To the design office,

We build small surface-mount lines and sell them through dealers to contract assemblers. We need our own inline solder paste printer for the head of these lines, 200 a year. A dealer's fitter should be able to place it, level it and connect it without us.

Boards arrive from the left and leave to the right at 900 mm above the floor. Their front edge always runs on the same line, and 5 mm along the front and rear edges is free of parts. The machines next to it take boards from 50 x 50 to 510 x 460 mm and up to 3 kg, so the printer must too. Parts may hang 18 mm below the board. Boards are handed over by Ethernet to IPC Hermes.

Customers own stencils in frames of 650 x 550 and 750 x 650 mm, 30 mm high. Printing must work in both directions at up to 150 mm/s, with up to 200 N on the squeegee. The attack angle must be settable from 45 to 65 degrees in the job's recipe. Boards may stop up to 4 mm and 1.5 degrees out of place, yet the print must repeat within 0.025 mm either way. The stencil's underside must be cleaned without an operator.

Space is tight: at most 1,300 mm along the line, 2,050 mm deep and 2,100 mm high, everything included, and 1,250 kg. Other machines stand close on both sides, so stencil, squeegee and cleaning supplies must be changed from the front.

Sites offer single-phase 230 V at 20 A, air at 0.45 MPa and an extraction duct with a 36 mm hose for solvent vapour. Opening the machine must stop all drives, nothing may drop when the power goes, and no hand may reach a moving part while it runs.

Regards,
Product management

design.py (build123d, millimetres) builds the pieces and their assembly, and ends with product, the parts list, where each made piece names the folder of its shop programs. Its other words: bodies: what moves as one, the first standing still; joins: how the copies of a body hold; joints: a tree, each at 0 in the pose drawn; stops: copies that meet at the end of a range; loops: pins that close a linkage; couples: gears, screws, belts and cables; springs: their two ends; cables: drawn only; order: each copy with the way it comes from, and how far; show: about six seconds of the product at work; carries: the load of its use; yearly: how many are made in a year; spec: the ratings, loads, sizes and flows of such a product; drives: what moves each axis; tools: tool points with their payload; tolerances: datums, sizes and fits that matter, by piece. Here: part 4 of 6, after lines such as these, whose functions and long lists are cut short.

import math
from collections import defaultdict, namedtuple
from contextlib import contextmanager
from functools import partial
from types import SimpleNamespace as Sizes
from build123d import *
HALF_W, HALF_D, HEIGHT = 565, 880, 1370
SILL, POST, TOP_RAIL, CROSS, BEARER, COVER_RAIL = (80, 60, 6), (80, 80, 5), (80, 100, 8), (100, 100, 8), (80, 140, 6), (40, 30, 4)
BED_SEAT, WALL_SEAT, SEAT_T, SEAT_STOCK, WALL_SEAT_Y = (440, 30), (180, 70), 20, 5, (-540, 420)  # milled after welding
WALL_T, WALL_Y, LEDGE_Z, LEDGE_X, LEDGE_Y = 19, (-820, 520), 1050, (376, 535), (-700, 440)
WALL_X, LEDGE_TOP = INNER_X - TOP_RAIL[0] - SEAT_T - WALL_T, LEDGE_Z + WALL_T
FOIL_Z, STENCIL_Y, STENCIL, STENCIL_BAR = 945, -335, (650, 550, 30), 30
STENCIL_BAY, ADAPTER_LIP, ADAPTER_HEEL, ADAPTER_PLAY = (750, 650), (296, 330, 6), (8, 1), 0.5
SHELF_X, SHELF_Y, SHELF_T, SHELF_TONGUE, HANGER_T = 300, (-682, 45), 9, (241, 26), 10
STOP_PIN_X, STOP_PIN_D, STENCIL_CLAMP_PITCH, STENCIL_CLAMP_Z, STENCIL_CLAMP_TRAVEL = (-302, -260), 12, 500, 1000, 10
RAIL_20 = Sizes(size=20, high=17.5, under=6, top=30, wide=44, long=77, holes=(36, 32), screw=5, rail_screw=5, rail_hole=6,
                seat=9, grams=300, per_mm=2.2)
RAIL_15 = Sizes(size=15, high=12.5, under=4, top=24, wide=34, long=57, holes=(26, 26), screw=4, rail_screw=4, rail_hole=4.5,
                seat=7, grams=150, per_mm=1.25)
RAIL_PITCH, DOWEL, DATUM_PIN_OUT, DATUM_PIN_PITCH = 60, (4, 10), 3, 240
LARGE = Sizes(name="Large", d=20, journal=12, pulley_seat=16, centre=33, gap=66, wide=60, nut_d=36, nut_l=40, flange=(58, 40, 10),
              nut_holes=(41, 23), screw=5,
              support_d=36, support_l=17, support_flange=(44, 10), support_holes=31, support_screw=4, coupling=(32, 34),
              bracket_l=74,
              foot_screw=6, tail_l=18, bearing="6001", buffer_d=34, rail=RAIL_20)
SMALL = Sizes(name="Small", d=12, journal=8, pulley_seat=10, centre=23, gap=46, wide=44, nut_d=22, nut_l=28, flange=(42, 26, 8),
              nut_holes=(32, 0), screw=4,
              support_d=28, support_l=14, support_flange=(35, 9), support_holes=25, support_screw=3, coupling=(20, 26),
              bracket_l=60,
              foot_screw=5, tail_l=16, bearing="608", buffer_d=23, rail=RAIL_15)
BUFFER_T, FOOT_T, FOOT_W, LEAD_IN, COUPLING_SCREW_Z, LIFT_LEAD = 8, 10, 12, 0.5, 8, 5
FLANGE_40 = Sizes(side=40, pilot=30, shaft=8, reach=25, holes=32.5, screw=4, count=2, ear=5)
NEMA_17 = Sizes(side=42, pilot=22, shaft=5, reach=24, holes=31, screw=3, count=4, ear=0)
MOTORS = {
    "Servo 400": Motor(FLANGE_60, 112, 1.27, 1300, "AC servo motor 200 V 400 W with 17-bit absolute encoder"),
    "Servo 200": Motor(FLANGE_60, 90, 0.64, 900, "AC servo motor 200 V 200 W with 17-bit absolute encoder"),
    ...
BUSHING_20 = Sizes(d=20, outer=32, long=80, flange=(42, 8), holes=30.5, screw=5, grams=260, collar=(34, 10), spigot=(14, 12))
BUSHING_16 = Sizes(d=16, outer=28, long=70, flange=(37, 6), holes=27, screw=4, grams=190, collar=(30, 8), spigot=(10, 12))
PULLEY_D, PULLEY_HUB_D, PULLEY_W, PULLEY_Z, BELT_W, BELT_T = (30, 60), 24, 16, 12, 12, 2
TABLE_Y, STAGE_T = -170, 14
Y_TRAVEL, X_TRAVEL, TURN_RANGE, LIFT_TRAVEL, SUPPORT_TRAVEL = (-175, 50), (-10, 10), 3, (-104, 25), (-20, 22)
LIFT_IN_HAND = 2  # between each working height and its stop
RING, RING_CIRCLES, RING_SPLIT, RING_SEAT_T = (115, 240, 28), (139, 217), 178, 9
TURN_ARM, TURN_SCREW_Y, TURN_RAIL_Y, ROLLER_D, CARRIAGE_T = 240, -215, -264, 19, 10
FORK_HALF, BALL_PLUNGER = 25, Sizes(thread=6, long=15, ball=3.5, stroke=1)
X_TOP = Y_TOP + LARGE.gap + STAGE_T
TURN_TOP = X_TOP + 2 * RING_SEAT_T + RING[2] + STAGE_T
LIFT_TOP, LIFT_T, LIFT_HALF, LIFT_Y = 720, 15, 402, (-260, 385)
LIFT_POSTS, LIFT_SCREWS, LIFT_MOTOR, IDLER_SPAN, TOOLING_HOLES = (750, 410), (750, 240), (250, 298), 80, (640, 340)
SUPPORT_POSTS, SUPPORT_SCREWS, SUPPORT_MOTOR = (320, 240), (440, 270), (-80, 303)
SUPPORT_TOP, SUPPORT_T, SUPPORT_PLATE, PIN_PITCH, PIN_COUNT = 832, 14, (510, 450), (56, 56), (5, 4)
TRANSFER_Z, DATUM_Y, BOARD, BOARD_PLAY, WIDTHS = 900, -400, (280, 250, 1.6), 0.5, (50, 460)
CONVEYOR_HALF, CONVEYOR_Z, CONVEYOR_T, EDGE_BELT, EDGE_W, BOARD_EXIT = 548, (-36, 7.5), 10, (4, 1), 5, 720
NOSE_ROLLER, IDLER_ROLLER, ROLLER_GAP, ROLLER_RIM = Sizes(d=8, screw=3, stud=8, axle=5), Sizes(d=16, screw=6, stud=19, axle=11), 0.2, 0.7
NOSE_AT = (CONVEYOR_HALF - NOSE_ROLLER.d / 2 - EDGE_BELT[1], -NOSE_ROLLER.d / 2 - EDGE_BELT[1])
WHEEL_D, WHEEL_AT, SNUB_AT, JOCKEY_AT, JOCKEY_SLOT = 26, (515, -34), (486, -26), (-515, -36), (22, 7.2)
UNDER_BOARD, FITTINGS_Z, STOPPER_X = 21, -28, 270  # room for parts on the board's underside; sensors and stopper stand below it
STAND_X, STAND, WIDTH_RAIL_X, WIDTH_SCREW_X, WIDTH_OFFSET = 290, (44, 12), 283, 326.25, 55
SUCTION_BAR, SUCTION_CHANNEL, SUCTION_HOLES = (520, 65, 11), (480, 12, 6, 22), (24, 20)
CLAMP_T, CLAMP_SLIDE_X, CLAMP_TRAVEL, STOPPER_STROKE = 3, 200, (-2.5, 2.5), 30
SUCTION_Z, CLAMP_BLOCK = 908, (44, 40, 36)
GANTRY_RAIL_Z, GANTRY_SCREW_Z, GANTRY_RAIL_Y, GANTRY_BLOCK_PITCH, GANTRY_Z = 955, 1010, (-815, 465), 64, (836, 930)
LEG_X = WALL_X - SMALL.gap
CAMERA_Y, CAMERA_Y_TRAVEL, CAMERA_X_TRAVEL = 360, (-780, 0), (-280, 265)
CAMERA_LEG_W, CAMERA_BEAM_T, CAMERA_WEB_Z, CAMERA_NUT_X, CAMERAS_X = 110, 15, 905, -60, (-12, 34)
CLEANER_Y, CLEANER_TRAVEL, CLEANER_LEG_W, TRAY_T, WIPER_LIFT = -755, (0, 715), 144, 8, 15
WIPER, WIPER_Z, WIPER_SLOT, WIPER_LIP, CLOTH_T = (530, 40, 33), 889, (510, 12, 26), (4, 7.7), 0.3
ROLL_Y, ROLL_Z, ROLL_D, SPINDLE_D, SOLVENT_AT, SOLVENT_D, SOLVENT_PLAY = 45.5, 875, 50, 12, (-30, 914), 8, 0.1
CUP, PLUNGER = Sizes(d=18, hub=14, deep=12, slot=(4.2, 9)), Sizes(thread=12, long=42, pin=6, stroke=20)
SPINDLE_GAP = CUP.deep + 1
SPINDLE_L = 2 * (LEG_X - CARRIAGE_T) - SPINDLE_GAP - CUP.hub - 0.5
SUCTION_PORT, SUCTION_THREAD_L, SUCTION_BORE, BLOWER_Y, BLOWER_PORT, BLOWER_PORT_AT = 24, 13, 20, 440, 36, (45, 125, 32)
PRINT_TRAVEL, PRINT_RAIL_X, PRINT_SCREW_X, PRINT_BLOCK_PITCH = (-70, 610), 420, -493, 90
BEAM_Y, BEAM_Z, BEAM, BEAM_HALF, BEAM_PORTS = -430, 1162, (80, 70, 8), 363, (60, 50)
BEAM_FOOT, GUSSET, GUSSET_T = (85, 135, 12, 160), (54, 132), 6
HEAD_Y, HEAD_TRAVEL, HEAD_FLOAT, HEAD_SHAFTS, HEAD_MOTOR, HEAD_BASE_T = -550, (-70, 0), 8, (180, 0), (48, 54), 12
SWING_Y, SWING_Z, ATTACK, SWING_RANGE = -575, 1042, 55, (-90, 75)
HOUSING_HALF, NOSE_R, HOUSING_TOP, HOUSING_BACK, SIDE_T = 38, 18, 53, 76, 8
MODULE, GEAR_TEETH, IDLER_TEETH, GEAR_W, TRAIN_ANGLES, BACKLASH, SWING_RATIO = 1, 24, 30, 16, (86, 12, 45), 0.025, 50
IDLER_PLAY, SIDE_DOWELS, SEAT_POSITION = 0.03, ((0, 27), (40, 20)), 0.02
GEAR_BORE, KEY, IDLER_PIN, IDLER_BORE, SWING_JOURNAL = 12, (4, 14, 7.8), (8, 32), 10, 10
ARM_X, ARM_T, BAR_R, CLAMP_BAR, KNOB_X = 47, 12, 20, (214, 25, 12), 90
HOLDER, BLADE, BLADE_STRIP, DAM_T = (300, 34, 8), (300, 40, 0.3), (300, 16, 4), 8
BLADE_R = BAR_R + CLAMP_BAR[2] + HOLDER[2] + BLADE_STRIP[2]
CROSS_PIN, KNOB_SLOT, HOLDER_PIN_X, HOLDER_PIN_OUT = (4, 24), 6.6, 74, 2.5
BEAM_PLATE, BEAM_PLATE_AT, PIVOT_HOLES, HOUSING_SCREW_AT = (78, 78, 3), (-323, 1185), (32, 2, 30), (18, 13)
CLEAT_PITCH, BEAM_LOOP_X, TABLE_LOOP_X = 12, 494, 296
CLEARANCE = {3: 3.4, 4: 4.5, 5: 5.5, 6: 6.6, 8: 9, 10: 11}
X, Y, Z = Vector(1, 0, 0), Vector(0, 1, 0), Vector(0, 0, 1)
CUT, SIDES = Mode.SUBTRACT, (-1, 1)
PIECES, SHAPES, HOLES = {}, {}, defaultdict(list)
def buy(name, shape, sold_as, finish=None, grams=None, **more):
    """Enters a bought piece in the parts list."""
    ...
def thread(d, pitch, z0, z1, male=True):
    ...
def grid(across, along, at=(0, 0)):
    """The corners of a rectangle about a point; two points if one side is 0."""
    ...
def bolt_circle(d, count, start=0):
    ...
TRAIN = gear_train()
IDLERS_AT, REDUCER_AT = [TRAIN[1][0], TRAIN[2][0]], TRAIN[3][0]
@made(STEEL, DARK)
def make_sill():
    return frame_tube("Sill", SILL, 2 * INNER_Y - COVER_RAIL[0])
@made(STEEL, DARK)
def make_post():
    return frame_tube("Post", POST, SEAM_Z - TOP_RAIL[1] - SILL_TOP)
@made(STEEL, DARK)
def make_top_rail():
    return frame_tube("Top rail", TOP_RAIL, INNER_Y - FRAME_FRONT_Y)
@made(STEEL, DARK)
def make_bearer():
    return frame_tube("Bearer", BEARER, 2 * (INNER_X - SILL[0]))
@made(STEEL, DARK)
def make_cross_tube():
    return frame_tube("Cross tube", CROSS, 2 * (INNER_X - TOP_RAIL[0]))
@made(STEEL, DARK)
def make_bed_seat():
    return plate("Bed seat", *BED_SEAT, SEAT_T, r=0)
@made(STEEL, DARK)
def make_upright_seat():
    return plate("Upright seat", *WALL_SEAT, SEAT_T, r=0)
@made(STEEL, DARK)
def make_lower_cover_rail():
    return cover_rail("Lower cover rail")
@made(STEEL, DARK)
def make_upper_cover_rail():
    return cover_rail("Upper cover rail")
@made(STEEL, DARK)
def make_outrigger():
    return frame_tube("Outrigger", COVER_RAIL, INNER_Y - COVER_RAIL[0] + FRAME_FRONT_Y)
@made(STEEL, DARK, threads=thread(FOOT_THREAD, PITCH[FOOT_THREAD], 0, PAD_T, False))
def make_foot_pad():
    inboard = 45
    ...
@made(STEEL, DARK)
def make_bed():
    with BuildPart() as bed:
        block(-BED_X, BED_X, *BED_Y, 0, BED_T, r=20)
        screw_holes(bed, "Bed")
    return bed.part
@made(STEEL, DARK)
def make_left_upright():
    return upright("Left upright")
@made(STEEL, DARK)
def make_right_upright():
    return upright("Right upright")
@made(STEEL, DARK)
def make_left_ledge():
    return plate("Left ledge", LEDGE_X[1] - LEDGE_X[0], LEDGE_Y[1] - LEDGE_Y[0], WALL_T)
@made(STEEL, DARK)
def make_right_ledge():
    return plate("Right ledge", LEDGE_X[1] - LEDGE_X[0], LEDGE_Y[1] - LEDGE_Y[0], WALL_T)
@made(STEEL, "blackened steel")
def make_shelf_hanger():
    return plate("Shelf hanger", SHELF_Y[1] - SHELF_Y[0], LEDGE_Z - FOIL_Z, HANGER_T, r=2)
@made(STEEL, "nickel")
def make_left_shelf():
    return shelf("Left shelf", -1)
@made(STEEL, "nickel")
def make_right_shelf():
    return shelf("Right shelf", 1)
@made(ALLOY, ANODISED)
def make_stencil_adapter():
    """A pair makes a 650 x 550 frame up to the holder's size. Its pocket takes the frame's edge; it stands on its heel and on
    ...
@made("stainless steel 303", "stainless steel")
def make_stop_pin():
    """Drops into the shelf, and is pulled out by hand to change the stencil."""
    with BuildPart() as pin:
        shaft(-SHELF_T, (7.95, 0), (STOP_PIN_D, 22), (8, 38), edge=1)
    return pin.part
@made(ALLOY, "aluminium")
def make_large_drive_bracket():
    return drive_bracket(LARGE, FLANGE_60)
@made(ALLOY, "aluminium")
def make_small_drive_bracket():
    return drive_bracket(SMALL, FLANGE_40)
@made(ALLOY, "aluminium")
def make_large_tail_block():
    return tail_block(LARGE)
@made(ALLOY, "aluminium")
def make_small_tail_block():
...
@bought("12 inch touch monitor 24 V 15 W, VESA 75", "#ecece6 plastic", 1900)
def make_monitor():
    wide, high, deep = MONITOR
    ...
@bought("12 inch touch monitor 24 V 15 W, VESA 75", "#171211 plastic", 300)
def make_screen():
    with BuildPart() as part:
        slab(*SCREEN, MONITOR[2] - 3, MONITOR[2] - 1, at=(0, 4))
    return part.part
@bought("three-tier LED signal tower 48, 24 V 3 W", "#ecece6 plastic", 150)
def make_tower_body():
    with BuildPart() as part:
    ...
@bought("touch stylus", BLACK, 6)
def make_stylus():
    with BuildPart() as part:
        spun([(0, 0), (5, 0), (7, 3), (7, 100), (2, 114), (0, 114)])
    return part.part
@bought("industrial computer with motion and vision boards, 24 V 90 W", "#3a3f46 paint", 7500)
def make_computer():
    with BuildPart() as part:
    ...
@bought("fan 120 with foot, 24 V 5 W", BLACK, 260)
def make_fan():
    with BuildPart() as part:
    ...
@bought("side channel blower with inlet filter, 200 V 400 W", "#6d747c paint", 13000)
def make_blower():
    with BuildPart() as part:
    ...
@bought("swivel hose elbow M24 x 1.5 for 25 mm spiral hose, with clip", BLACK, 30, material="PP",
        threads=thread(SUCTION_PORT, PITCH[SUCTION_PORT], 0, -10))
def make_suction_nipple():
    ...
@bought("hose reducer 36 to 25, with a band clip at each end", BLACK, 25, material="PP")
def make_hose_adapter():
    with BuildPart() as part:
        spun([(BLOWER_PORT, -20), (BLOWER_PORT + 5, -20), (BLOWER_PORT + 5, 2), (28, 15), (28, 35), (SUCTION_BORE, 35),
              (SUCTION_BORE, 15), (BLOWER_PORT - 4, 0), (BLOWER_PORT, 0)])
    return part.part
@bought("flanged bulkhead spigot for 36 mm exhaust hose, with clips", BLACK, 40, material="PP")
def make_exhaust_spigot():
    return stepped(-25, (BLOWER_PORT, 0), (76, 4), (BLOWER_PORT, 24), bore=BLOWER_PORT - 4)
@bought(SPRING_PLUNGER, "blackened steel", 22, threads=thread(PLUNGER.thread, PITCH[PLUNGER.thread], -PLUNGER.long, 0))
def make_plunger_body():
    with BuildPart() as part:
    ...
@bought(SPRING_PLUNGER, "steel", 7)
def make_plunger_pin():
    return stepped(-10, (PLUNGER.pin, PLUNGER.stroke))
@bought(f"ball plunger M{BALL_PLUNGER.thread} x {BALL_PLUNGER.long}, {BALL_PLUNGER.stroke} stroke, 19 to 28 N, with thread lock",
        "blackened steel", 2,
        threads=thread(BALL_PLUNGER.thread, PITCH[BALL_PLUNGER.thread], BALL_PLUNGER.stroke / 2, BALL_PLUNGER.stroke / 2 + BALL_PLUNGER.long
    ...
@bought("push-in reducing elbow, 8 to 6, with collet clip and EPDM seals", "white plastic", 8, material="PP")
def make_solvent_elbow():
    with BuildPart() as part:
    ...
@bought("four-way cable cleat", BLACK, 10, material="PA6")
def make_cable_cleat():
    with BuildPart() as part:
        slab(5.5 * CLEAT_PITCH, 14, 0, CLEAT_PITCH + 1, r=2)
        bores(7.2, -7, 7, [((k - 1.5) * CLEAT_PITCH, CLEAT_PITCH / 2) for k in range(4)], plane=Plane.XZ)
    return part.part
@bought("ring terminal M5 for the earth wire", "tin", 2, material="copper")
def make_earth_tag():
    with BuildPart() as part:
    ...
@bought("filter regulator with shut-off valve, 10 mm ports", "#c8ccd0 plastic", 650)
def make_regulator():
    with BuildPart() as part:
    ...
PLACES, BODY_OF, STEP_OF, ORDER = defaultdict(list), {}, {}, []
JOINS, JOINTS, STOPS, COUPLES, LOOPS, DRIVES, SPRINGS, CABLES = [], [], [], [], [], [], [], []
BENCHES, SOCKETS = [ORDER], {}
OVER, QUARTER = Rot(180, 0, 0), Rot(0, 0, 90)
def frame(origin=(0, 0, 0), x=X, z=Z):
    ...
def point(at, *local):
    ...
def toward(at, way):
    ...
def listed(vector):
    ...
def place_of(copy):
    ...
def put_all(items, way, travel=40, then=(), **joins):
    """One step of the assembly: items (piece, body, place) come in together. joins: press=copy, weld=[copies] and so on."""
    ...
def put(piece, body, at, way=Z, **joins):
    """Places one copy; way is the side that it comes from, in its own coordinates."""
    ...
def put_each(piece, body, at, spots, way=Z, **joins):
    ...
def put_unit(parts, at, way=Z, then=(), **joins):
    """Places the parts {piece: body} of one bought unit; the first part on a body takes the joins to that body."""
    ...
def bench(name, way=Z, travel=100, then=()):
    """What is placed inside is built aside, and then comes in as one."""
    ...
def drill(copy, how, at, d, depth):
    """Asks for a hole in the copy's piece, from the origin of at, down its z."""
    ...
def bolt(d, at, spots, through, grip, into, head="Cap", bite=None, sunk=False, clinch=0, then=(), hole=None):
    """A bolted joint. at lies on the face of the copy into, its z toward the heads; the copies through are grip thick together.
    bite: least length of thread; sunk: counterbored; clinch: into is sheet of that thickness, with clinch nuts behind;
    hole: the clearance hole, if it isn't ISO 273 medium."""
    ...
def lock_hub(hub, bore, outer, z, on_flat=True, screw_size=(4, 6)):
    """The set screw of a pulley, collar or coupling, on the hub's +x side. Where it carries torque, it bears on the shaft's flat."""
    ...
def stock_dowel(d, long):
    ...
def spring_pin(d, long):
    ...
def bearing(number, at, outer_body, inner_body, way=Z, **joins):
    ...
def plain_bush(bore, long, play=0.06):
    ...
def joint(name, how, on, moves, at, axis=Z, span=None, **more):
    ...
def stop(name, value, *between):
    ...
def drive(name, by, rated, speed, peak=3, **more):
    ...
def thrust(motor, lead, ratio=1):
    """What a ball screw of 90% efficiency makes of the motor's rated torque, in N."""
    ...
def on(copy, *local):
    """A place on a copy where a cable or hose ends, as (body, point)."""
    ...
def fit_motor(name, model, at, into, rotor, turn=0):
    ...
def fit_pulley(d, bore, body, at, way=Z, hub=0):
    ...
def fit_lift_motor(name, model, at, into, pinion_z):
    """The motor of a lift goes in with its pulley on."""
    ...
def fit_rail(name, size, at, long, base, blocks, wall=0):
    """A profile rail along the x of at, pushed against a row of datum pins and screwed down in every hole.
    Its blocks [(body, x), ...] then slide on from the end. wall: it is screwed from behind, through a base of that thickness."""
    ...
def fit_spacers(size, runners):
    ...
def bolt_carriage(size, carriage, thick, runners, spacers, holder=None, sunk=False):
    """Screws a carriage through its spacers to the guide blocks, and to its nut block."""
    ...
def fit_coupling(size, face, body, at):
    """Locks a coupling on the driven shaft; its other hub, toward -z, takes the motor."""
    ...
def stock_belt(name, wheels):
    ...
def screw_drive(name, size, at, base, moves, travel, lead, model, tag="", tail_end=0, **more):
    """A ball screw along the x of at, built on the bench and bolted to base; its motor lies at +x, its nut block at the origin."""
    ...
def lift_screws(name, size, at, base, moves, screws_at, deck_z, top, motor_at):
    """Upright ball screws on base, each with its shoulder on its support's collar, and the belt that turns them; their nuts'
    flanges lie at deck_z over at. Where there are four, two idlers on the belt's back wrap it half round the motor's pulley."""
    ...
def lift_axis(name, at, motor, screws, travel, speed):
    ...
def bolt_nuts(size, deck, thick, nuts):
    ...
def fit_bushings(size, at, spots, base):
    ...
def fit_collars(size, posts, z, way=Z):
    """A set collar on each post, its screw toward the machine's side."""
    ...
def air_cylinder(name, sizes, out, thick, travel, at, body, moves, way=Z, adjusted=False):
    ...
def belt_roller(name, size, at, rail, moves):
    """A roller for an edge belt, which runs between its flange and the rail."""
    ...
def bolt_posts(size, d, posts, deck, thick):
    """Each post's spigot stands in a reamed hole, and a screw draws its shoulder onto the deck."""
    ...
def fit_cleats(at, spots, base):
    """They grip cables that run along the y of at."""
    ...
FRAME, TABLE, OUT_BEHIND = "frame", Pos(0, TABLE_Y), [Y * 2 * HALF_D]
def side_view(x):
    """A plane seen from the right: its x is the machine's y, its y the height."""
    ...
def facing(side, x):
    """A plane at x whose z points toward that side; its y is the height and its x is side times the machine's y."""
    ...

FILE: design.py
def lay_turn(base):
    """A crossed-roller ring carries the turntable; a tangential screw turns it through a roller in a fork."""
    at, stroke = TABLE * Pos(0, 0, X_TOP), math.ceil(TURN_ARM * math.tan(math.radians(TURN_RANGE)))
    runners = fit_rail("Turn", RAIL_15, at * Pos(0, TURN_RAIL_Y), 140, base, [("turn slider", 0)])
    axis = screw_drive("turn feed", SMALL, at * Pos(0, TURN_SCREW_Y), base, "turn slider", (-stroke, stroke), 5, "Servo 100")
    spacers = fit_spacers(SMALL, runners)
    slider = put("Turn slider", "turn slider", at * Pos(0, -TURN_ARM, SMALL.gap))
    bolt_carriage(SMALL, slider, CARRIAGE_T, runners, spacers, axis.holder, sunk=True)
    pin_at = at * Pos(0, -TURN_ARM, SMALL.gap + CARRIAGE_T)
    drill(slider, "tapped", pin_at, 6, 9.5)
    put(buy("Cam follower", partial(stepped, -8, (6, 0), (12, 3.5), (ROLLER_D, 14.5)), "cam follower 19 with M6 stud", "steel", 28,
            threads=thread(6, 1, 0, -8)), "turn slider", pin_at)
    sold_as = "crossed-roller ring RU178, 115 x 240 x 28"
    lower = put("Outer ring seat", BODY_OF[base], at)
    outer, inner = put_unit({buy("Roller ring outer", partial(roller_ring, True), sold_as, "steel", 4000): BODY_OF[base],
                             buy("Roller ring inner", partial(roller_ring, False), sold_as, "steel", 2800): "turntable"},
                            at * Pos(0, 0, RING_SEAT_T))
    bolt(8, at, bolt_circle(RING_CIRCLES[1], 6), [outer, lower], RING_SEAT_T + RING[2], base, bite=10, sunk=True)
    upper = put("Inner ring seat", "turntable", at * Pos(0, 0, RING_SEAT_T + RING[2]))
    under = TABLE * Pos(0, 0, TURN_TOP - STAGE_T)
    with bench("turntable"):
        table = put("Turntable", "turntable", under)
        posts = put_each("Lift post", "turntable", under * Pos(0, 0, STAGE_T), grid(*LIFT_POSTS))
        bolt_posts(BUSHING_20, 8, posts, table, STAGE_T)
        motor = fit_lift_motor("table lift", "Braked servo 400", under * Pos(*LIFT_MOTOR), [table], STAGE_T + PULLEY_Z)
    bolt(8, place_of(upper), bolt_circle(RING_CIRCLES[0], 6), [table, upper], RING_SEAT_T + STAGE_T, inner)
    fork = put("Turn fork", "turntable", under * Pos(0, -TURN_ARM, STAGE_T))
    bolt(6, place_of(fork), grid(30, 24, (0, 86)), fork, CARRIAGE_T, table, bite=8, sunk=True)
    # a ball plunger in one prong keeps the roller against the other, so that the table rests without play
    tip, prong = place_of(fork) * frame((ROLLER_D / 2, 0, CARRIAGE_T / 2), Y, X), FORK_HALF - ROLLER_D / 2
    drill(fork, "tapped through", tip * Pos(0, 0, prong), BALL_PLUNGER.thread, prong)
    put("Ball plunger", "turntable", tip, travel=prong + 2)
    joint("table turn", "hinge", BODY_OF[base], "turntable", at, Z, (-TURN_RANGE, TURN_RANGE))
    LOOPS.append({"between": ["turntable", "turn slider"], "type": "slot", "at": listed(point(pin_at, 0, 0, 9)), "axis": [0, 0, 1],
                  "along": [0, 1, 0]})
    drive("table turn", axis.motor, thrust("Servo 100", 5) * TURN_ARM / 1000, 5)
    return table, posts, motor


def lay_lifts(table, posts, motor):
    """Each deck stands on four screws, which take the squeegee's force wherever it acts; the posts only guide."""
    under, top = LIFT_TOP - LIFT_T, TABLE * Pos(0, 0, LIFT_TOP)
    screws = lift_screws("table lift", LARGE, TABLE * Pos(0, 0, TURN_TOP), table, "lift", grid(*LIFT_SCREWS), under - TURN_TOP,
                         under + LIFT_TRAVEL[1] + 4 - TURN_TOP, LIFT_MOTOR)
    flange_t, collar_h = BUSHING_20.flange[1], BUSHING_20.collar[1]
    lows = fit_collars(BUSHING_20, posts, LIFT_TOP + flange_t - BUSHING_20.long + LIFT_TRAVEL[0] - collar_h - TURN_TOP)
    with bench("lift plate"):
        deck = put("Lift plate", "lift", TABLE * Pos(0, 0, under))
        bushings = fit_bushings(BUSHING_20, top, grid(*LIFT_POSTS), deck)
        guides = fit_bushings(BUSHING_16, place_of(deck) * OVER, [(x, -y) for x, y in grid(*SUPPORT_POSTS)], deck)
        support_motor = fit_lift_motor("support lift", "Braked servo 200", place_of(deck) * Pos(*SUPPORT_MOTOR), [deck],
                                       LIFT_T + PULLEY_Z)
        stands = []
        for side in SIDES:
            stands.append(put("Front stand", "lift",
                              frame((side * STAND_X, DATUM_Y - CONVEYOR_T, (LIFT_TOP + TRANSFER_Z) / 2), X, -Y), Y))
            bolt(5, Pos(side * STAND_X, DATUM_Y - CONVEYOR_T - STAND[1] / 2, LIFT_TOP) * OVER, grid(28, 0), deck, LIFT_T,
                 stands[-1], bite=7)
    bolt_nuts(LARGE, deck, LIFT_T, screws.nuts)
    highs = fit_collars(BUSHING_20, posts, LIFT_POST_L - collar_h)
    lift_axis("table lift", top, motor, screws, LIFT_TRAVEL, 100)
    stop("table lift", LIFT_TRAVEL[0], bushings[0], lows[0])
    stop("table lift", LIFT_TRAVEL[1], bushings[0], highs[0])

    under = SUPPORT_TOP - SUPPORT_T
    screws = lift_screws("support lift", SMALL, top, deck, "support", grid(*SUPPORT_SCREWS), under - LIFT_TOP,
                         under + SUPPORT_TRAVEL[1] + 2 - LIFT_TOP, SUPPORT_MOTOR)
    rods = put_each("Support post", "support", TABLE * Pos(0, 0, under) * OVER, [(x, -y) for x, y in grid(*SUPPORT_POSTS)], -Z)
    end = SUPPORT_POST_L - BUSHING_16.collar[1]
    lows = fit_collars(BUSHING_16, rods[::3], end)
    highs = fit_collars(BUSHING_16, rods[::3], end - BUSHING_16.collar[1] - BUSHING_16.long - SUPPORT_TRAVEL[1] + SUPPORT_TRAVEL[0], -Z)
    support = put("Support plate", "support", TABLE * Pos(0, 0, under))
    bolt_posts(BUSHING_16, 6, rods, support, SUPPORT_T)
    bolt_nuts(SMALL, support, SUPPORT_T, screws.nuts)
    lift_axis("support lift", top, support_motor, screws, SUPPORT_TRAVEL, 50)
    stop("support lift", SUPPORT_TRAVEL[0], highs[0], guides[0])
    stop("support lift", SUPPORT_TRAVEL[1], lows[0], guides[0])
    spots = [tuple(spot.position)[:2] for spot in GridLocations(*PIN_PITCH, *PIN_COUNT).locations]
    # the pins are set by hand for each board, and taken out before the rails close
    magnets = put_each(buy("Magnet", partial(ring, 0, 10, 3), "MAGNET 10x3"), "support", Pos(0, BOARD_Y, SUPPORT_TOP), spots,
                       magnet=support)
    pins = put_each("Support pin", "support", Pos(0, BOARD_Y, SUPPORT_TOP), spots)
    JOINS.extend([pin, magnet, "glue"] for pin, magnet in zip(pins, magnets))
    return deck, stands


BOARD_Y, REAR_RAIL_Y = DATUM_Y + BOARD[1] / 2, DATUM_Y + BOARD[1] + BOARD_PLAY


def lay_width(deck):
    """The rear rail rides on two slides, whose screws a belt links; its pulleys' flanges face each other."""
    travel, stands, axes = (WIDTHS[0] - BOARD[1], WIDTHS[1] - BOARD[1]), [], []
    for side in SIDES:
        at = Pos(0, REAR_RAIL_Y + WIDTH_OFFSET, LIFT_TOP)
        runners = fit_rail("Width", RAIL_15, at * Pos(side * WIDTH_RAIL_X, sum(travel) / 2) * QUARTER, 470, deck,
                           [("rear rail", -sum(travel) / 2)])
        axes.append(screw_drive("rail width", SMALL, at * Pos(side * WIDTH_SCREW_X, 0) * QUARTER, deck, "rear rail", travel, 5,
                                "Width stepper" if side < 0 else None, " left" if side < 0 else " right", 22))
        spacers = fit_spacers(SMALL, runners)
        top = LIFT_TOP + SMALL.gap + CARRIAGE_T
        with bench(f"width carriage {len(axes)}"):
            carriage = put("Width carriage", "rear rail",
                           frame((side * STAND_X, REAR_RAIL_Y, top - CARRIAGE_T * (side > 0)), X * side, Z * side))
            stands.append(put("Rear stand", "rear rail",
                              frame((side * STAND_X, REAR_RAIL_Y + CONVEYOR_T, (top + TRANSFER_Z) / 2), -X, Y), Y))
            bolt(5, Pos(side * STAND_X, REAR_RAIL_Y + CONVEYOR_T + STAND[1] / 2, top) * OVER, grid(28, 0), carriage, CARRIAGE_T,
                 stands[-1])
        bolt_carriage(SMALL, carriage, CARRIAGE_T, runners, spacers, axes[-1].holder)
    wheels = [fit_pulley(PULLEY_D[0], SMALL.journal, axes[0].spindle, axes[0].tail)]
    loop = put(stock_belt("Rail width", [(0, 0, PULLEY_D[0]), (0, -2 * WIDTH_SCREW_X, PULLEY_D[0])]), "lift",
               axes[0].tail * Pos(0, 0, 2))
    wheels.append(fit_pulley(PULLEY_D[0], SMALL.journal, axes[1].spindle,
                             axes[1].tail * Pos(0, 0, PULLEY_W) * OVER * Rot(0, 0, -90), -Z))
    COUPLES.append({"follows": axes[1].spindle, "drive": axes[0].spindle, "between": wheels[::-1], "belt": loop})
    drive("rail width", axes[0].motor, 0.8 * thrust("Width stepper", 5), 30, 1)
    return stands


def lay_edge_belt(name, rail, inner):
    """The belt runs over a small roller at each end of the rail. Snub rollers wrap it round the drive wheel at one end, and at the
    other round a jockey, whose slot takes up 20 mm of its length."""
    body, wheel_body, (wide, thick) = BODY_OF[rail], f"{name} conveyor", EDGE_BELT
    motor = fit_motor(wheel_body, "Stepper", inner * Pos(*WHEEL_AT, -CONVEYOR_T), rail, wheel_body)
    guide = put("Belt guide", body, inner * Pos(0, -thick - 5))
    bolt(3, place_of(guide), [((k - 2.5) * 190, 0) for k in range(6)], guide, EDGE_W, rail, "Countersunk", bite=9)
    (left_nose, right_nose), (left_snub, right_snub) = (grid(2 * x, 0, (0, z)) for x, z in (NOSE_AT, SNUB_AT))
    back = -IDLER_ROLLER.d - 2 * thick
    track = [(*right_nose, NOSE_ROLLER.d), (*left_nose, NOSE_ROLLER.d), (*JOCKEY_AT, IDLER_ROLLER.d), (*left_snub, back),
             (*right_snub, back), (*WHEEL_AT, WHEEL_D)]
    strap = buy("Edge belt", partial(belt, track, wide, thick), f"endless antistatic flat belt {wide} x {thick}", "#2f6b4f rubber",
                material="TPU")
    loop = put(strap, body, inner * Pos(0, 0, ROLLER_GAP + 0.15))
    wheel = lock_hub(put("Belt wheel", wheel_body, inner * Pos(*WHEEL_AT, ROLLER_GAP)), NEMA_17.shaft, 16, 10, screw_size=(3, 5))
    for k, (x, z, d) in enumerate(track[:-1]):
        here, moves = inner * Pos(x, z), f"{name} idler {k + 1}"
        if d == NOSE_ROLLER.d:
            drill(rail, "tapped", here, NOSE_ROLLER.screw, CONVEYOR_T)
            roller = belt_roller("Nose", NOSE_ROLLER, here, rail, moves)
        else:
            if d == back:
                drill(rail, "plain", here, CLEARANCE[IDLER_ROLLER.screw], CONVEYOR_T)
            roller, outside = belt_roller("Idler", IDLER_ROLLER, here, rail, moves), here * OVER * Pos(0, 0, CONVEYOR_T)
            put(buy("Washer M6", partial(ring, 6.4, 12, 1.6), "ISO7089 M6"), body, outside)
            put(buy("Nut M6", partial(hex_nut, 6, 10, 5.2), "ISO4032 M6"), body, outside * Pos(0, 0, 1.6))
        COUPLES.append({"follows": moves, "drive": wheel_body, "between": [roller, wheel], "belt": loop, "crossed": d == back})
    return motor, wheel

def lay_conveyor_rail(name, side, y, stands):
    """One rail with its belt, and above it the suction bar and clamp plate; the rear ones slide."""
    body, at, level = BODY_OF[stands[0]], frame((0, y, TRANSFER_Z), X * -side, Y * side), frame((0, y, SUCTION_Z), X * side)
    inner, wheel_body = at * Rot(0, 180, 0), f"{name} conveyor"
    with bench(f"{name} rail"):
        rail = put("Conveyor rail", body, at)
        motor, wheel = lay_edge_belt(name, rail, inner)
        carriers, clamp_body = [], "clamp" if side > 0 else body
        for x, _ in grid(2 * CLAMP_SLIDE_X, 0):
            here = level * Pos(x, CONVEYOR_T + CLAMP_BLOCK[1] / 2, -CLAMP_BLOCK[2])
            carriers.append(put_unit({"Clamp slide body": body,
                                      "Clamp slide table": clamp_body} if side > 0 else {"Clamp block": body}, here))
            bolt(4, here * frame((0, -CLAMP_BLOCK[1] / 2, 9), X, -Y), grid(28, 0), rail, CONVEYOR_T, carriers[-1][0], "Countersunk")
        bar = put("Suction bar", clamp_body, level)
        for (x, _), parts in zip(grid(2 * CLAMP_SLIDE_X, 0), carriers):
            bolt(4, level, grid(28, 0, (x, 37)), bar, SUCTION_BAR[2], parts[-1], bite=5, sunk=True)
        lid = put("Clamp plate", clamp_body, level * Pos(0, 0, SUCTION_BAR[2]))
        rows = (SUCTION_CHANNEL[3] - 14, SUCTION_CHANNEL[3] + 14, SUCTION_BAR[1] - 7)
        bolt(3, place_of(lid), [(x, y) for x in (-240, 0, 240) for y in rows], lid, CLAMP_T, bar, "Countersunk")
        port = level * Pos(-60, SUCTION_CHANNEL[3]) * OVER
        drill(bar, "tapped through", port, 5, SUCTION_BAR[2])
        SOCKETS[f"{name} suction"] = on(put(HOSE_FITTING, clamp_body, port), 0, 0, 12)
        if side < 0:
            for sensor in put_each("Optical sensor", body, inner, [(x, FITTINGS_Z) for x in (-440, -100, 440)]):
                bolt(3, place_of(sensor), grid(23, 0), sensor, 10, rail)
                drill(rail, "plain", place_of(sensor), CLEARANCE[5], CONVEYOR_T)  # cable way
            # the pin is the datum; from it the belts step the board back to the middle
            here = inner * Pos(-STOPPER_X, FITTINGS_Z)
            pin = buy("Stopper pin", partial(stepped, -STOPPER_STROKE - 8, (6, -FITTINGS_Z - UNDER_BOARD)),
                      PIECES["Stopper body"]["bought"], "steel", 10)
            parts = put_all([("Stopper body", body, here), (pin, "stopper", here * frame((0, 0, 18), X, Y))], toward(here, Z))
            bolt(3, here, grid(30, 0), parts[0], 10, rail)
            joint("board stop", "slide", body, "stopper", place_of(parts[1]), Z, (0, STOPPER_STROKE))
            drive("board stop", parts, 35, 100, 1)
    for stand in stands:
        bolt(5, frame((place_of(stand).position.X, y + side * CONVEYOR_T, TRANSFER_Z - 19), X, Y * side), grid(26, 0), stand,
             STAND[1], rail)
    joint(wheel_body, "hinge", body, wheel_body, place_of(wheel), Z * -side)
    drive(wheel_body, motor, MOTORS["Stepper"].torque, 2050, 1)
    if side > 0:
        # the clamp plate meets the board with 2 mm of the cylinders' stroke in hand
        joint("board clamp", "slide", body, clamp_body, level, Y, CLAMP_TRAVEL)
        drive("board clamp", carriers[0], 100, 30, 1)


HOSE_FITTING = buy("Hose fitting", partial(stepped, -5, (5, 0), (9, 12), bore=2.5), "push-in fitting M5 for 6 mm hose", "nickel", 5,
                   threads=thread(5, 0.8, 0, -5))


def lay_uprights(base):
    walls, runners = {}, {}
    for side, piece in zip(SIDES, ("Left upright", "Right upright")):
        with bench(piece.lower(), Z, TOP_RAIL[1] + 5, [X * side * 300]):
            walls[side] = put(piece, FRAME, side_view(side * WALL_X - WALL_T * (side < 0)))
            middle = sum(GANTRY_RAIL_Y) / 2
            blocks = [(body, y - middle + end * GANTRY_BLOCK_PITCH / 2)
                      for body, y in (("cleaner", CLEANER_Y), ("camera gantry", CAMERA_Y)) for end in SIDES]
            runners[side] = fit_rail("Gantry", RAIL_15, frame((side * WALL_X, middle, GANTRY_RAIL_Z), Y, X * -side),
                                     GANTRY_RAIL_Y[1] - GANTRY_RAIL_Y[0], walls[side], blocks, WALL_T)
        for pad in base.seats[side]:
            lap = place_of(pad) * Pos(0, 0, SEAT_T)
            bolt(8, lap, grid(WALL_SEAT[0] - 60, WALL_SEAT[1] - 26), walls[side], WALL_T, pad, then=[X * -side * 30, Z * 600])
            drill(walls[side], "reamed", lap * Pos(0, 0, WALL_T), 8, WALL_T)
            drill(pad, "reamed", lap, 8, SEAT_T)
            put(stock_dowel(8, 32), FRAME, lap * Pos(0, 0, WALL_T - 32), press=walls[side])
    return walls, runners


TABLE_DOWN = {"table lift": LIFT_TRAVEL[0] + LIFT_IN_HAND}  # cameras and cleaner pass over the lowered table


def leg_place(side, y):
    return frame((side * LEG_X, y, GANTRY_RAIL_Z), Y * -side, X * -side)


def lay_cameras(walls, runners):
    body = "camera gantry"
    axis = screw_drive("camera y", SMALL, frame((WALL_X, CAMERA_Y, GANTRY_SCREW_Z), Y, -X), walls[1], body, CAMERA_Y_TRAVEL, 20,
                       "Servo 100", after=TABLE_DOWN)
    drive("camera y", axis.motor, thrust("Servo 100", 20), 500)
    legs = {}
    for side in SIDES:
        spacers = fit_spacers(SMALL, runners[side][2:])  # shimmed to the span of the uprights as welded
        legs[side] = put("Camera leg", body, leg_place(side, CAMERA_Y))
        bolt_carriage(SMALL, legs[side], CARRIAGE_T, runners[side][2:], spacers, axis.holder if side > 0 else None, True)
    back = frame((0, CAMERA_Y - CAMERA_LEG_W / 2, sum(GANTRY_Z) / 2), X, -Y)
    face, middle = back * Pos(0, 0, CAMERA_BEAM_T), sum(CAMERA_X_TRAVEL) / 2
    with bench("camera beam"):
        beam = put("Camera beam", body, back)
        web = put("Camera web", body, Pos(0, CAMERA_Y, CAMERA_WEB_Z - CARRIAGE_T / 2), Y)
        bolt(4, back, [(k * 90 - 70, CAMERA_WEB_Z - back.position.Z) for k in range(-3, 4)], beam, CAMERA_BEAM_T, web, bite=8)
        blocks = fit_rail("Camera", RAIL_15, face * Pos(CAMERA_NUT_X + middle, -37), 620, beam, [("cameras", -middle)])
        axis = screw_drive("camera x", SMALL, face * Pos(CAMERA_NUT_X, 12), beam, "cameras", CAMERA_X_TRAVEL, 20, "Servo 100")
        spacers = fit_spacers(SMALL, blocks)
        carriage = put("Camera carriage", "cameras", face * Pos(0, 0, SMALL.gap))
        bolt_carriage(SMALL, carriage, CARRIAGE_T, blocks, spacers, axis.holder)
        for x, turn in zip(CAMERAS_X, (0, 180)):  # one looks down at the board, the other up at the stencil
            camera = put("Camera", "cameras", face * Pos(x, 0, SMALL.gap + CARRIAGE_T) * Rot(0, 0, turn))
            bolt(3, place_of(camera), [(-16, 2), (16, 30)], camera, 5, carriage)
    for side in SIDES:
        bolt(4, back, grid(0, 70, (side * (LEG_X - CARRIAGE_T / 2), 0)), beam, CAMERA_BEAM_T, legs[side], bite=10)
        bolt(4, facing(side, side * (LEG_X - CARRIAGE_T)), [(side * CAMERA_Y + k * 40, CAMERA_WEB_Z) for k in (-1, 0, 1)], legs[side],
             CARRIAGE_T, web, bite=8)
    drive("camera x", axis.motor, thrust("Servo 100", 20), 500)


def lay_cleaner(walls, runners):
    body, at = "cleaner", Pos(0, CLEANER_Y)
    axis = screw_drive("cleaner stroke", SMALL, frame((-WALL_X, CLEANER_Y, GANTRY_SCREW_Z), Y, X), walls[-1], body, CLEANER_TRAVEL,
                       10, "Servo 100", after=TABLE_DOWN)
    drive("cleaner stroke", axis.motor, thrust("Servo 100", 10), 100)
    spacers = {side: fit_spacers(SMALL, runners[side][:2]) for side in SIDES}
    floor = at * Pos(0, 0, GANTRY_Z[0])
    with bench("cleaner", -Y, 200):
        deck = put("Cleaner tray", body, floor * Pos(0, 0, -TRAY_T))
        case, ram = air_cylinder("Wiper", (90, 30, WIPER_Z - GANTRY_Z[0] - 10), 1, 9, WIPER_LIFT, floor, body, "wiper",
                                 adjusted=True)  # its stroke ends where the cloth meets the foil
        bolt(5, floor * OVER, grid(76, 0), deck, TRAY_T, case, "Button")
        channel = put("Wiper channel", "wiper", at * Pos(0, 0, WIPER_Z))
        bolt(4, place_of(channel), grid(28, 0), channel, WIPER[2] - WIPER_SLOT[2], ram)
        port = place_of(channel) * frame((-WIPER[0] / 2, 0, WIPER[2] / 2), Z, -X)
        drill(channel, "tapped through", port, SUCTION_PORT, SUCTION_THREAD_L)
        put("Suction nipple", "wiper", port)
        lips = put_each("Wiper lip", "wiper", at * Pos(0, 0, WIPER_Z + WIPER[2]), grid(0, WIPER_SLOT[1] + 2 + WIPER_LIP[0]),
                        glue=channel)
        legs = {side: put(f"Cleaner {name} leg", body, leg_place(side, CLEANER_Y), Y) for side, name in zip(SIDES, ("latch", "motor"))}
        stations = []
        for spot, name, model in zip(ROLLS_AT, ("cloth take-up", "cloth supply"), ("Stepper", "Drag brake")):
            here = leg_place(1, CLEANER_Y) * Pos(*spot) * Rot(0, 0, 180)
            motor = fit_motor(name, model, here, legs[1], name, -90)
            cup = put("Drive cup", name, here * Pos(0, 0, CARRIAGE_T + 0.5) * Rot(0, 0, -90))
            lock_hub(cup, NEMA_17.shaft, CUP.d, CUP.hub / 2, screw_size=(3, 5))
            opposite = here * Pos(0, 0, 2 * LEG_X - CARRIAGE_T) * OVER
            drill(legs[-1], "tapped", opposite, PLUNGER.thread, CARRIAGE_T)
            stations.append((cup, put_unit({"Plunger body": body, "Plunger pin": body}, opposite, -Z)[1]))
            joint(name, "hinge", body, name, here, **({} if model == "Stepper" else {"holds_by": motor}))
            if model == "Stepper":
                drive(name, motor, MOTORS[model].torque, 180, 1)
        for side in SIDES:
            bolt(4, floor * OVER, grid(0, 40, (side * (LEG_X - CARRIAGE_T / 2), 0)), deck, TRAY_T, legs[side])
        bar = put("Solvent bar", body, at * frame((0, *SOLVENT_AT), Y, X), -Z, glue=legs[1])  # the glued blind seat shuts its far end
        put("Solvent elbow", body, place_of(bar) * Pos(0, 0, -LEG_X - 15), -Z, clamp=bar)
    for side in SIDES:
        bolt_carriage(SMALL, legs[side], CARRIAGE_T, runners[side][:2], spacers[side], axis.holder if side < 0 else None, True)
    for end in (0, WIPER_LIFT):
        stop("wiper", end, ram, case)
    return stations, lips


def load_cloth(stations, lips):
    """The rolls are changed by hand with the cleaner parked, in front of the shelves: a spindle is pushed left against its plunger
    until it leaves its cup, and lifted out. The front one is first drawn out from under the solvent bar."""
    roll = buy("Cloth roll", partial(ring, SPINDLE_D - 0.4, ROLL_D, WIPER[0]), "roll of stencil cleaning cloth, 530 wide",
               "white fabric", 260, material="fabric")
    for (cup, pin), out in zip(stations, ([Z * 300], [-Y * 15, Z * 300])):
        name, at = BODY_OF[cup], place_of(cup) * Pos(0, 0, CUP.hub)
        across = at * frame((0, -CROSS_PIN[1] / 2, CUP.deep / 2), X, Y)
        with bench(f"{name} spindle", -X, SPINDLE_GAP - 0.5, out):
            spindle = put("Cloth spindle", name, at)
            drill(spindle, "reamed", at * Pos(0, 0, SPINDLE_L), PLUNGER.pin + 2, 6)
            put(plain_bush(PLUNGER.pin, 4), name, at * Pos(0, 0, SPINDLE_L - 4), press=spindle)
            drill(spindle, "plain", across * OVER, *CROSS_PIN)
            put(spring_pin(*CROSS_PIN), name, across, press=spindle)
            put(roll, name, at * Pos(0, 0, at.position.X - WIPER[0] / 2), travel=SPINDLE_L, press=spindle)  # its card core is a push fit
        ORDER[-1]["aside"] = {pin: [-PLUNGER.stroke, 0, 0]}
    put("Cloth", "wiper", Pos(0, CLEANER_Y, WIPER_Z), rests=lips)


def lay_stencil_holder(walls):
    ledges, shelves, hangers, middle = {}, [], {}, sum(SHELF_Y) / 2
    for side, hand in zip(SIDES, ("Left", "Right")):
        x, spots = side * (LEDGE_X[0] + HANGER_T / 2), [(0, k * 220) for k in (-1.5, -0.5, 0.5, 1.5)]
        with bench(f"{hand.lower()} ledge"):
            ledges[side] = put(f"{hand} ledge", FRAME, Pos(side * sum(LEDGE_X) / 2, sum(LEDGE_Y) / 2, LEDGE_Z))
            hangers[side] = put("Shelf hanger", FRAME, side_view(x - HANGER_T / 2) * Pos(middle, (FOIL_Z + LEDGE_Z) / 2), -Y)
            bolt(4, Pos(x, middle, LEDGE_Z), spots, ledges[side], WALL_T, hangers[side])
            shelves.append(put(f"{hand} shelf", FRAME, Pos(side * LEDGE_X[0], 0, FOIL_Z - SHELF_T), -Z))
            bolt(4, Pos(x, middle, FOIL_Z) * OVER, spots, shelves[-1], SHELF_T, hangers[side], "Countersunk")
        bolt(8, Pos(side * (WALL_X + WALL_T / 2), 0, LEDGE_Z), [(0, y) for y in (-660, -420, -180, 60, 360)], ledges[side], WALL_T,
             walls[side])
    wide, deep, high, rams = 48, 30, 70, []
    for k, (x, y) in enumerate(grid(2 * LEDGE_X[0] - wide, STENCIL_CLAMP_PITCH, (0, STENCIL_Y))):
        side = 1 if x > 0 else -1
        case, ram = air_cylinder("Stencil clamp", (wide, deep, high), 4, 11, STENCIL_CLAMP_TRAVEL,
                                 frame((x, y, STENCIL_CLAMP_Z + high), X * side, -Z), FRAME, f"stencil clamp {k + 1}", -Z)
        bolt(4, frame((side * LEDGE_X[0], y, LEDGE_Z - 12), Y, X * -side), grid(18, 0), case, wide, hangers[side])
        rams.append(ram)
    sensor = put("Optical sensor", FRAME, side_view(-LEDGE_X[0]) * Pos(STENCIL_Y + STENCIL_BAY[1] / 2 - 25, FOIL_Z + 45))
    bolt(3, place_of(sensor), grid(23, 0), sensor, 10, hangers[-1])
    at = Pos(0, STENCIL_Y, FOIL_Z)
    with bench("stencil", -Y, HALF_D):  # frames 736 to 750 wide go under the clamps without the adapters
        stencil, _ = put_unit({"Stencil frame": FRAME, "Stencil foil": FRAME}, at, rests=shelves)
        adapters = [put("Stencil adapter", FRAME, at * Rot(0, 0, turn), rests=[stencil, under]) for turn, under in zip((180, 0), shelves)]
    for k, ram in enumerate(rams):  # the range ends on the adapter, with half of the cylinder's stroke in hand
        stop(BODY_OF[ram], STENCIL_CLAMP_TRAVEL, ram, adapters[k // 2])
    at = Pos(0, STENCIL_Y - (STENCIL_BAY[1] + STOP_PIN_D) / 2, FOIL_Z)
    for pin in put_each("Stop pin", FRAME, at, [(x, 0) for x in STOP_PIN_X], rests=shelves[0]):
        drill(shelves[0], "reamed", place_of(pin), 8, SHELF_T)
    return ledges


def lay_beam(ledges):
    body, top, (_, _, wall, long) = "beam", LEDGE_TOP + RAIL_20.top, BEAM_FOOT
    middle = BEAM_Y + sum(PRINT_TRAVEL) / 2
    runners = {side: fit_rail("Print", RAIL_20, Pos(side * PRINT_RAIL_X, middle, LEDGE_TOP) * QUARTER, 860, ledges[side],
                              [(body, BEAM_Y - middle + end * PRINT_BLOCK_PITCH / 2) for end in SIDES]) for side in SIDES}
    axis = screw_drive("print stroke", LARGE, Pos(PRINT_SCREW_X, BEAM_Y, LEDGE_TOP) * QUARTER, ledges[-1], body, PRINT_TRAVEL, 20,
                       "Servo 400")
    drive("print stroke", axis.motor, thrust("Servo 400", 20), 200)
    feet, centre = {}, BEAM_Z + BEAM[1] / 2
    with bench("print beam"):
        beam = put("Print beam", body, Pos(0, BEAM_Y, centre))
        for side in SIDES:
            feet[side] = put("Beam foot", body, frame((side * BEAM_HALF, BEAM_Y, top), Y * -side), Y)
            bolt(6, frame((side * BEAM_HALF, BEAM_Y, centre), Y, X * side), grid(*BEAM_PORTS), feet[side], wall, beam)
            end = frame((side * BEAM_HALF, BEAM_Y - long / 2, top), X, -Y)
            gusset = put("Gusset", body, end if side > 0 else end * Pos(0, 0, GUSSET_T) * Rot(0, 180, 0), Y)
            bolt(4, end, [(side * wall / 2, 40), (side * wall / 2, 110), (side * 44, wall / 2)], gusset, GUSSET_T, feet[side])
    for side in SIDES:
        for runner in runners[side]:
            bolt(RAIL_20.screw, place_of(runner) * Pos(0, 0, RAIL_20.top), grid(*RAIL_20.holes), feet[side], wall, runner, bite=6)
    arm = put("Nut arm", body, frame((-PRINT_RAIL_X, BEAM_Y, top + wall), X, -Y), Y)
    bolt(6, Pos(-PRINT_RAIL_X, BEAM_Y, top + wall), grid(28, 0), arm, LARGE.gap + FOOT_T - RAIL_20.top - wall, feet[-1])
    bolt_carriage(LARGE, arm, FOOT_T, [], [], axis.holder)
    front = frame((BEAM_PLATE_AT[0], BEAM_Y - BEAM[0] / 2, BEAM_PLATE_AT[1]), X, -Y)
    bolt(4, front, grid(40, 48, (0, 7)), put("Beam plate", body, front, Y), BEAM_PLATE[2], beam, "Button")
    fit_cleats(Pos(BEAM_LOOP_X, 0, LEDGE_TOP), [(0, -225), (0, 385)], ledges[1])
    fit_cleats(Pos(0, BEAM_Y, BEAM_Z + BEAM[1]) * QUARTER, [(0, -320), (0, 240)], beam)
    return beam


def lay_swing_unit():
    """Motor on the left, reducer on the right, and four spur gears down to the swing shaft."""
    body, at, outer = "swing unit", frame((0, SWING_Y, SWING_Z), Y, X), HOUSING_HALF + SIDE_T
    swung, high = at * Rot(0, 0, ATTACK), at * Pos(*REDUCER_AT)
    places = [at * Pos(*centre, GEAR_X) * Rot(0, 0, phase) for centre, _, phase in TRAIN]
    names, lid_screws = ("swing", "swing idler 1", "swing idler 2", "swing pinion"), [(-11, 47), (15, 47.5), (56, 19)]
    housing = put("Gear housing", body, at)
    bolt(3, frame((0, SWING_Y - NOSE_R, SWING_Z), X, -Y), [HOUSING_SCREW_AT], [], 0, housing, "Button")
    put_each(stock_dowel(*IDLER_PIN), body, at * Pos(0, 0, HOUSING_HALF + 5 - IDLER_PIN[1]), IDLERS_AT, press=housing)
    with bench("swing shaft", X):
        spindle = put("Swing shaft", "swing", swung)
        put("Key", "swing", swung * frame((KEY_FLOOR, 0, GEAR_X + GEAR_W / 2), Z, X))
        gears = [put("Swing gear", "swing", places[0])]
    for name, place in zip(names[1:3], places[1:3]):
        with bench(name, X):
            gears.append(put("Idler gear", name, place))
            put(plain_bush(IDLER_PIN[0], GEAR_W, IDLER_PLAY), name, place, press=gears[-1])
    with bench("reducer", X):
        right = put("Reducer side plate", body, at * Pos(0, 0, HOUSING_HALF))
        bearing("6900", at * Pos(0, 0, HOUSING_HALF), body, "swing", -Z, press=[right, spindle])
        face = high * Pos(0, 0, outer)
        case, output, generator = put_all([("Reducer case", body, face),
                                           ("Reducer output", names[3], face * Rot(0, 0, TRAIN[3][2])),
                                           ("Wave generator", "swing motor", face * QUARTER)], X)
        bolt(3, face, bolt_circle(40, 4, 45), case, 30, right, sunk=True, bite=3.5)
        gears.append(put("Swing gear", names[3], places[3], -Z))
        link = fit_coupling(SMALL, FLANGE_40, "swing motor", high * Pos(0, 0, FLANGE_40.reach - outer) * QUARTER)
    bolt(4, place_of(right), lid_screws, right, SIDE_T, housing)
    put_each(stock_dowel(*DOWEL), body, at * Pos(0, 0, -HOUSING_HALF - DOWEL[1] / 2), SIDE_DOWELS, -Z, press=housing)
    with bench("motor side", -X):
        left = put("Motor side plate", body, at * Pos(0, 0, -HOUSING_HALF))
        bearing("6900", at * Pos(0, 0, -HOUSING_HALF) * OVER, body, "swing", -Z, press=[left, spindle])
    for spot in SIDE_DOWELS:  # they keep the swing shaft parallel to the idlers' pins
        drill(housing, "reamed", place_of(left) * Pos(*spot) * OVER, DOWEL[0], DOWEL[1] / 2 + 1)
        drill(left, "reamed", place_of(left) * Pos(*spot), DOWEL[0], SIDE_T)
    bolt(4, place_of(left) * OVER, [(u, -v) for u, v in lid_screws], left, SIDE_T, housing)
    motor = fit_motor("swing", "Servo 100", high * Pos(0, 0, -outer) * Rot(0, 0, -90), left, "swing motor", 180)
    roof = HOUSING_BACK + 2 - REDUCER_AT[1]
    drill(housing, "plain", place_of(link) * frame((roof, 0, -COUPLING_SCREW_Z), Y, X), 5, roof - 6)  # for the set screw's key
    lock_hub(link, FLANGE_40.shaft, SMALL.coupling[0], -COUPLING_SCREW_Z)

    arms = []
    for side in SIDES:
        arms.append(put("Swing arm", "swing", swung * Pos(0, 0, side * (ARM_X + ARM_T / 2)), Z * side))
        across = place_of(arms[-1]) * frame((CLAMP_BAR[1] / 2, 0, 0), Y, X)
        for pinned in (arms[-1], spindle):
            drill(pinned, "plain", across, CROSS_PIN[0], CLAMP_BAR[1])
        put(spring_pin(*CROSS_PIN), "swing", across * Pos(0, 0, -(CLAMP_BAR[1] + CROSS_PIN[1]) / 2), -Z, press=[arms[-1], spindle])
    under = swung * frame((0, -BAR_R - CLAMP_BAR[2], 0), Z, Y)
    bar = put("Clamp bar", "swing", under, -Z)
    for side, arm in zip(SIDES, arms):
        bolt(4, under * Pos(side * (ARM_X + ARM_T / 2), 0, CLAMP_BAR[2]) * OVER, grid(0, 13), bar, CLAMP_BAR[2], arm, sunk=True)
    with bench("squeegee", toward(under, -Z)):
        holder = put("Blade holder", "swing", under * Pos(0, 0, -HOLDER[2]))
        put_each(stock_dowel(*DOWEL), "swing", under * Pos(0, 0, HOLDER_PIN_OUT - DOWEL[1]), grid(2 * HOLDER_PIN_X, 0),
                 press=holder)
        face = place_of(holder) * OVER
        with bench("blade", toward(face, Z)):
            strip = put("Clamp strip", "swing", face)
            put("Squeegee", "swing", face * Pos(0, 0, BLADE_STRIP[2]), glue=strip)  # a bonded blade: epoxy over the whole spine
        bolt(3, place_of(holder), [(k * 60, 0) for k in range(-2, 3)], holder, HOLDER[2], strip, bite=3, sunk=True)
        for side in SIDES:
            dam = put("End dam", "swing", swung * frame((0, -BLADE_R, side * HOLDER[0] / 2), X * side, Z * side))
            bolt(3, place_of(dam), grid(20, 0, (0, BLADE_STRIP[2] + HOLDER[2] / 2)), dam, DAM_T, holder, bite=8)
            pin = put(stock_dowel(*DOWEL), "swing", place_of(dam) * Pos(0, -DOWEL[0], DAM_T - DOWEL[1] / 2), press=dam)
            drill(dam, "reamed", place_of(pin) * Pos(0, 0, DOWEL[1] / 2), DOWEL[0], DAM_T)
    for spot in grid(2 * HOLDER_PIN_X, 0):
        drill(holder, "reamed", under * Pos(*spot), DOWEL[0], HOLDER[2])
        drill(bar, "plain", under * Pos(*spot) * OVER, DOWEL[0] + 0.1, CLAMP_BAR[2])
    for spot in grid(2 * KNOB_X, 0):
        drill(holder, "tapped", under * Pos(*spot), 5, HOLDER[2])
    put_each("Knob", "swing", under * Pos(0, 0, CLAMP_BAR[2]), grid(2 * KNOB_X, 0))

    joint("swing", "hinge", body, "swing", at, Z, [angle - ATTACK for angle in SWING_RANGE])
    for k in (1, 2, 3):
        joint(names[k], "hinge", body, names[k], places[k])
        COUPLES.append({"follows": names[k], "drive": names[k - 1], "ratio": -TRAIN[k - 1][1] / TRAIN[k][1],
                        "between": [gears[k], gears[k - 1]]})
    joint("swing motor", "hinge", body, "swing motor", high)
    COUPLES.append({"follows": "swing motor", "drive": names[3], "ratio": -SWING_RATIO, "between": [generator, output],
                    "unit": True})
    drive("swing", motor, 0.65 * MOTORS["Servo 100"].torque * SWING_RATIO, 180, 2)
    return housing


def fit_head_springs(piece, z, long, below, above):
    for spring in put_each(piece, below, Pos(0, HEAD_Y, z), grid(*HEAD_SHAFTS)):
        at = place_of(spring)
        SPRINGS.append({"copy": spring, "from": [below, listed(at.position)], "to": [above, listed(point(at, 0, 0, long))]})
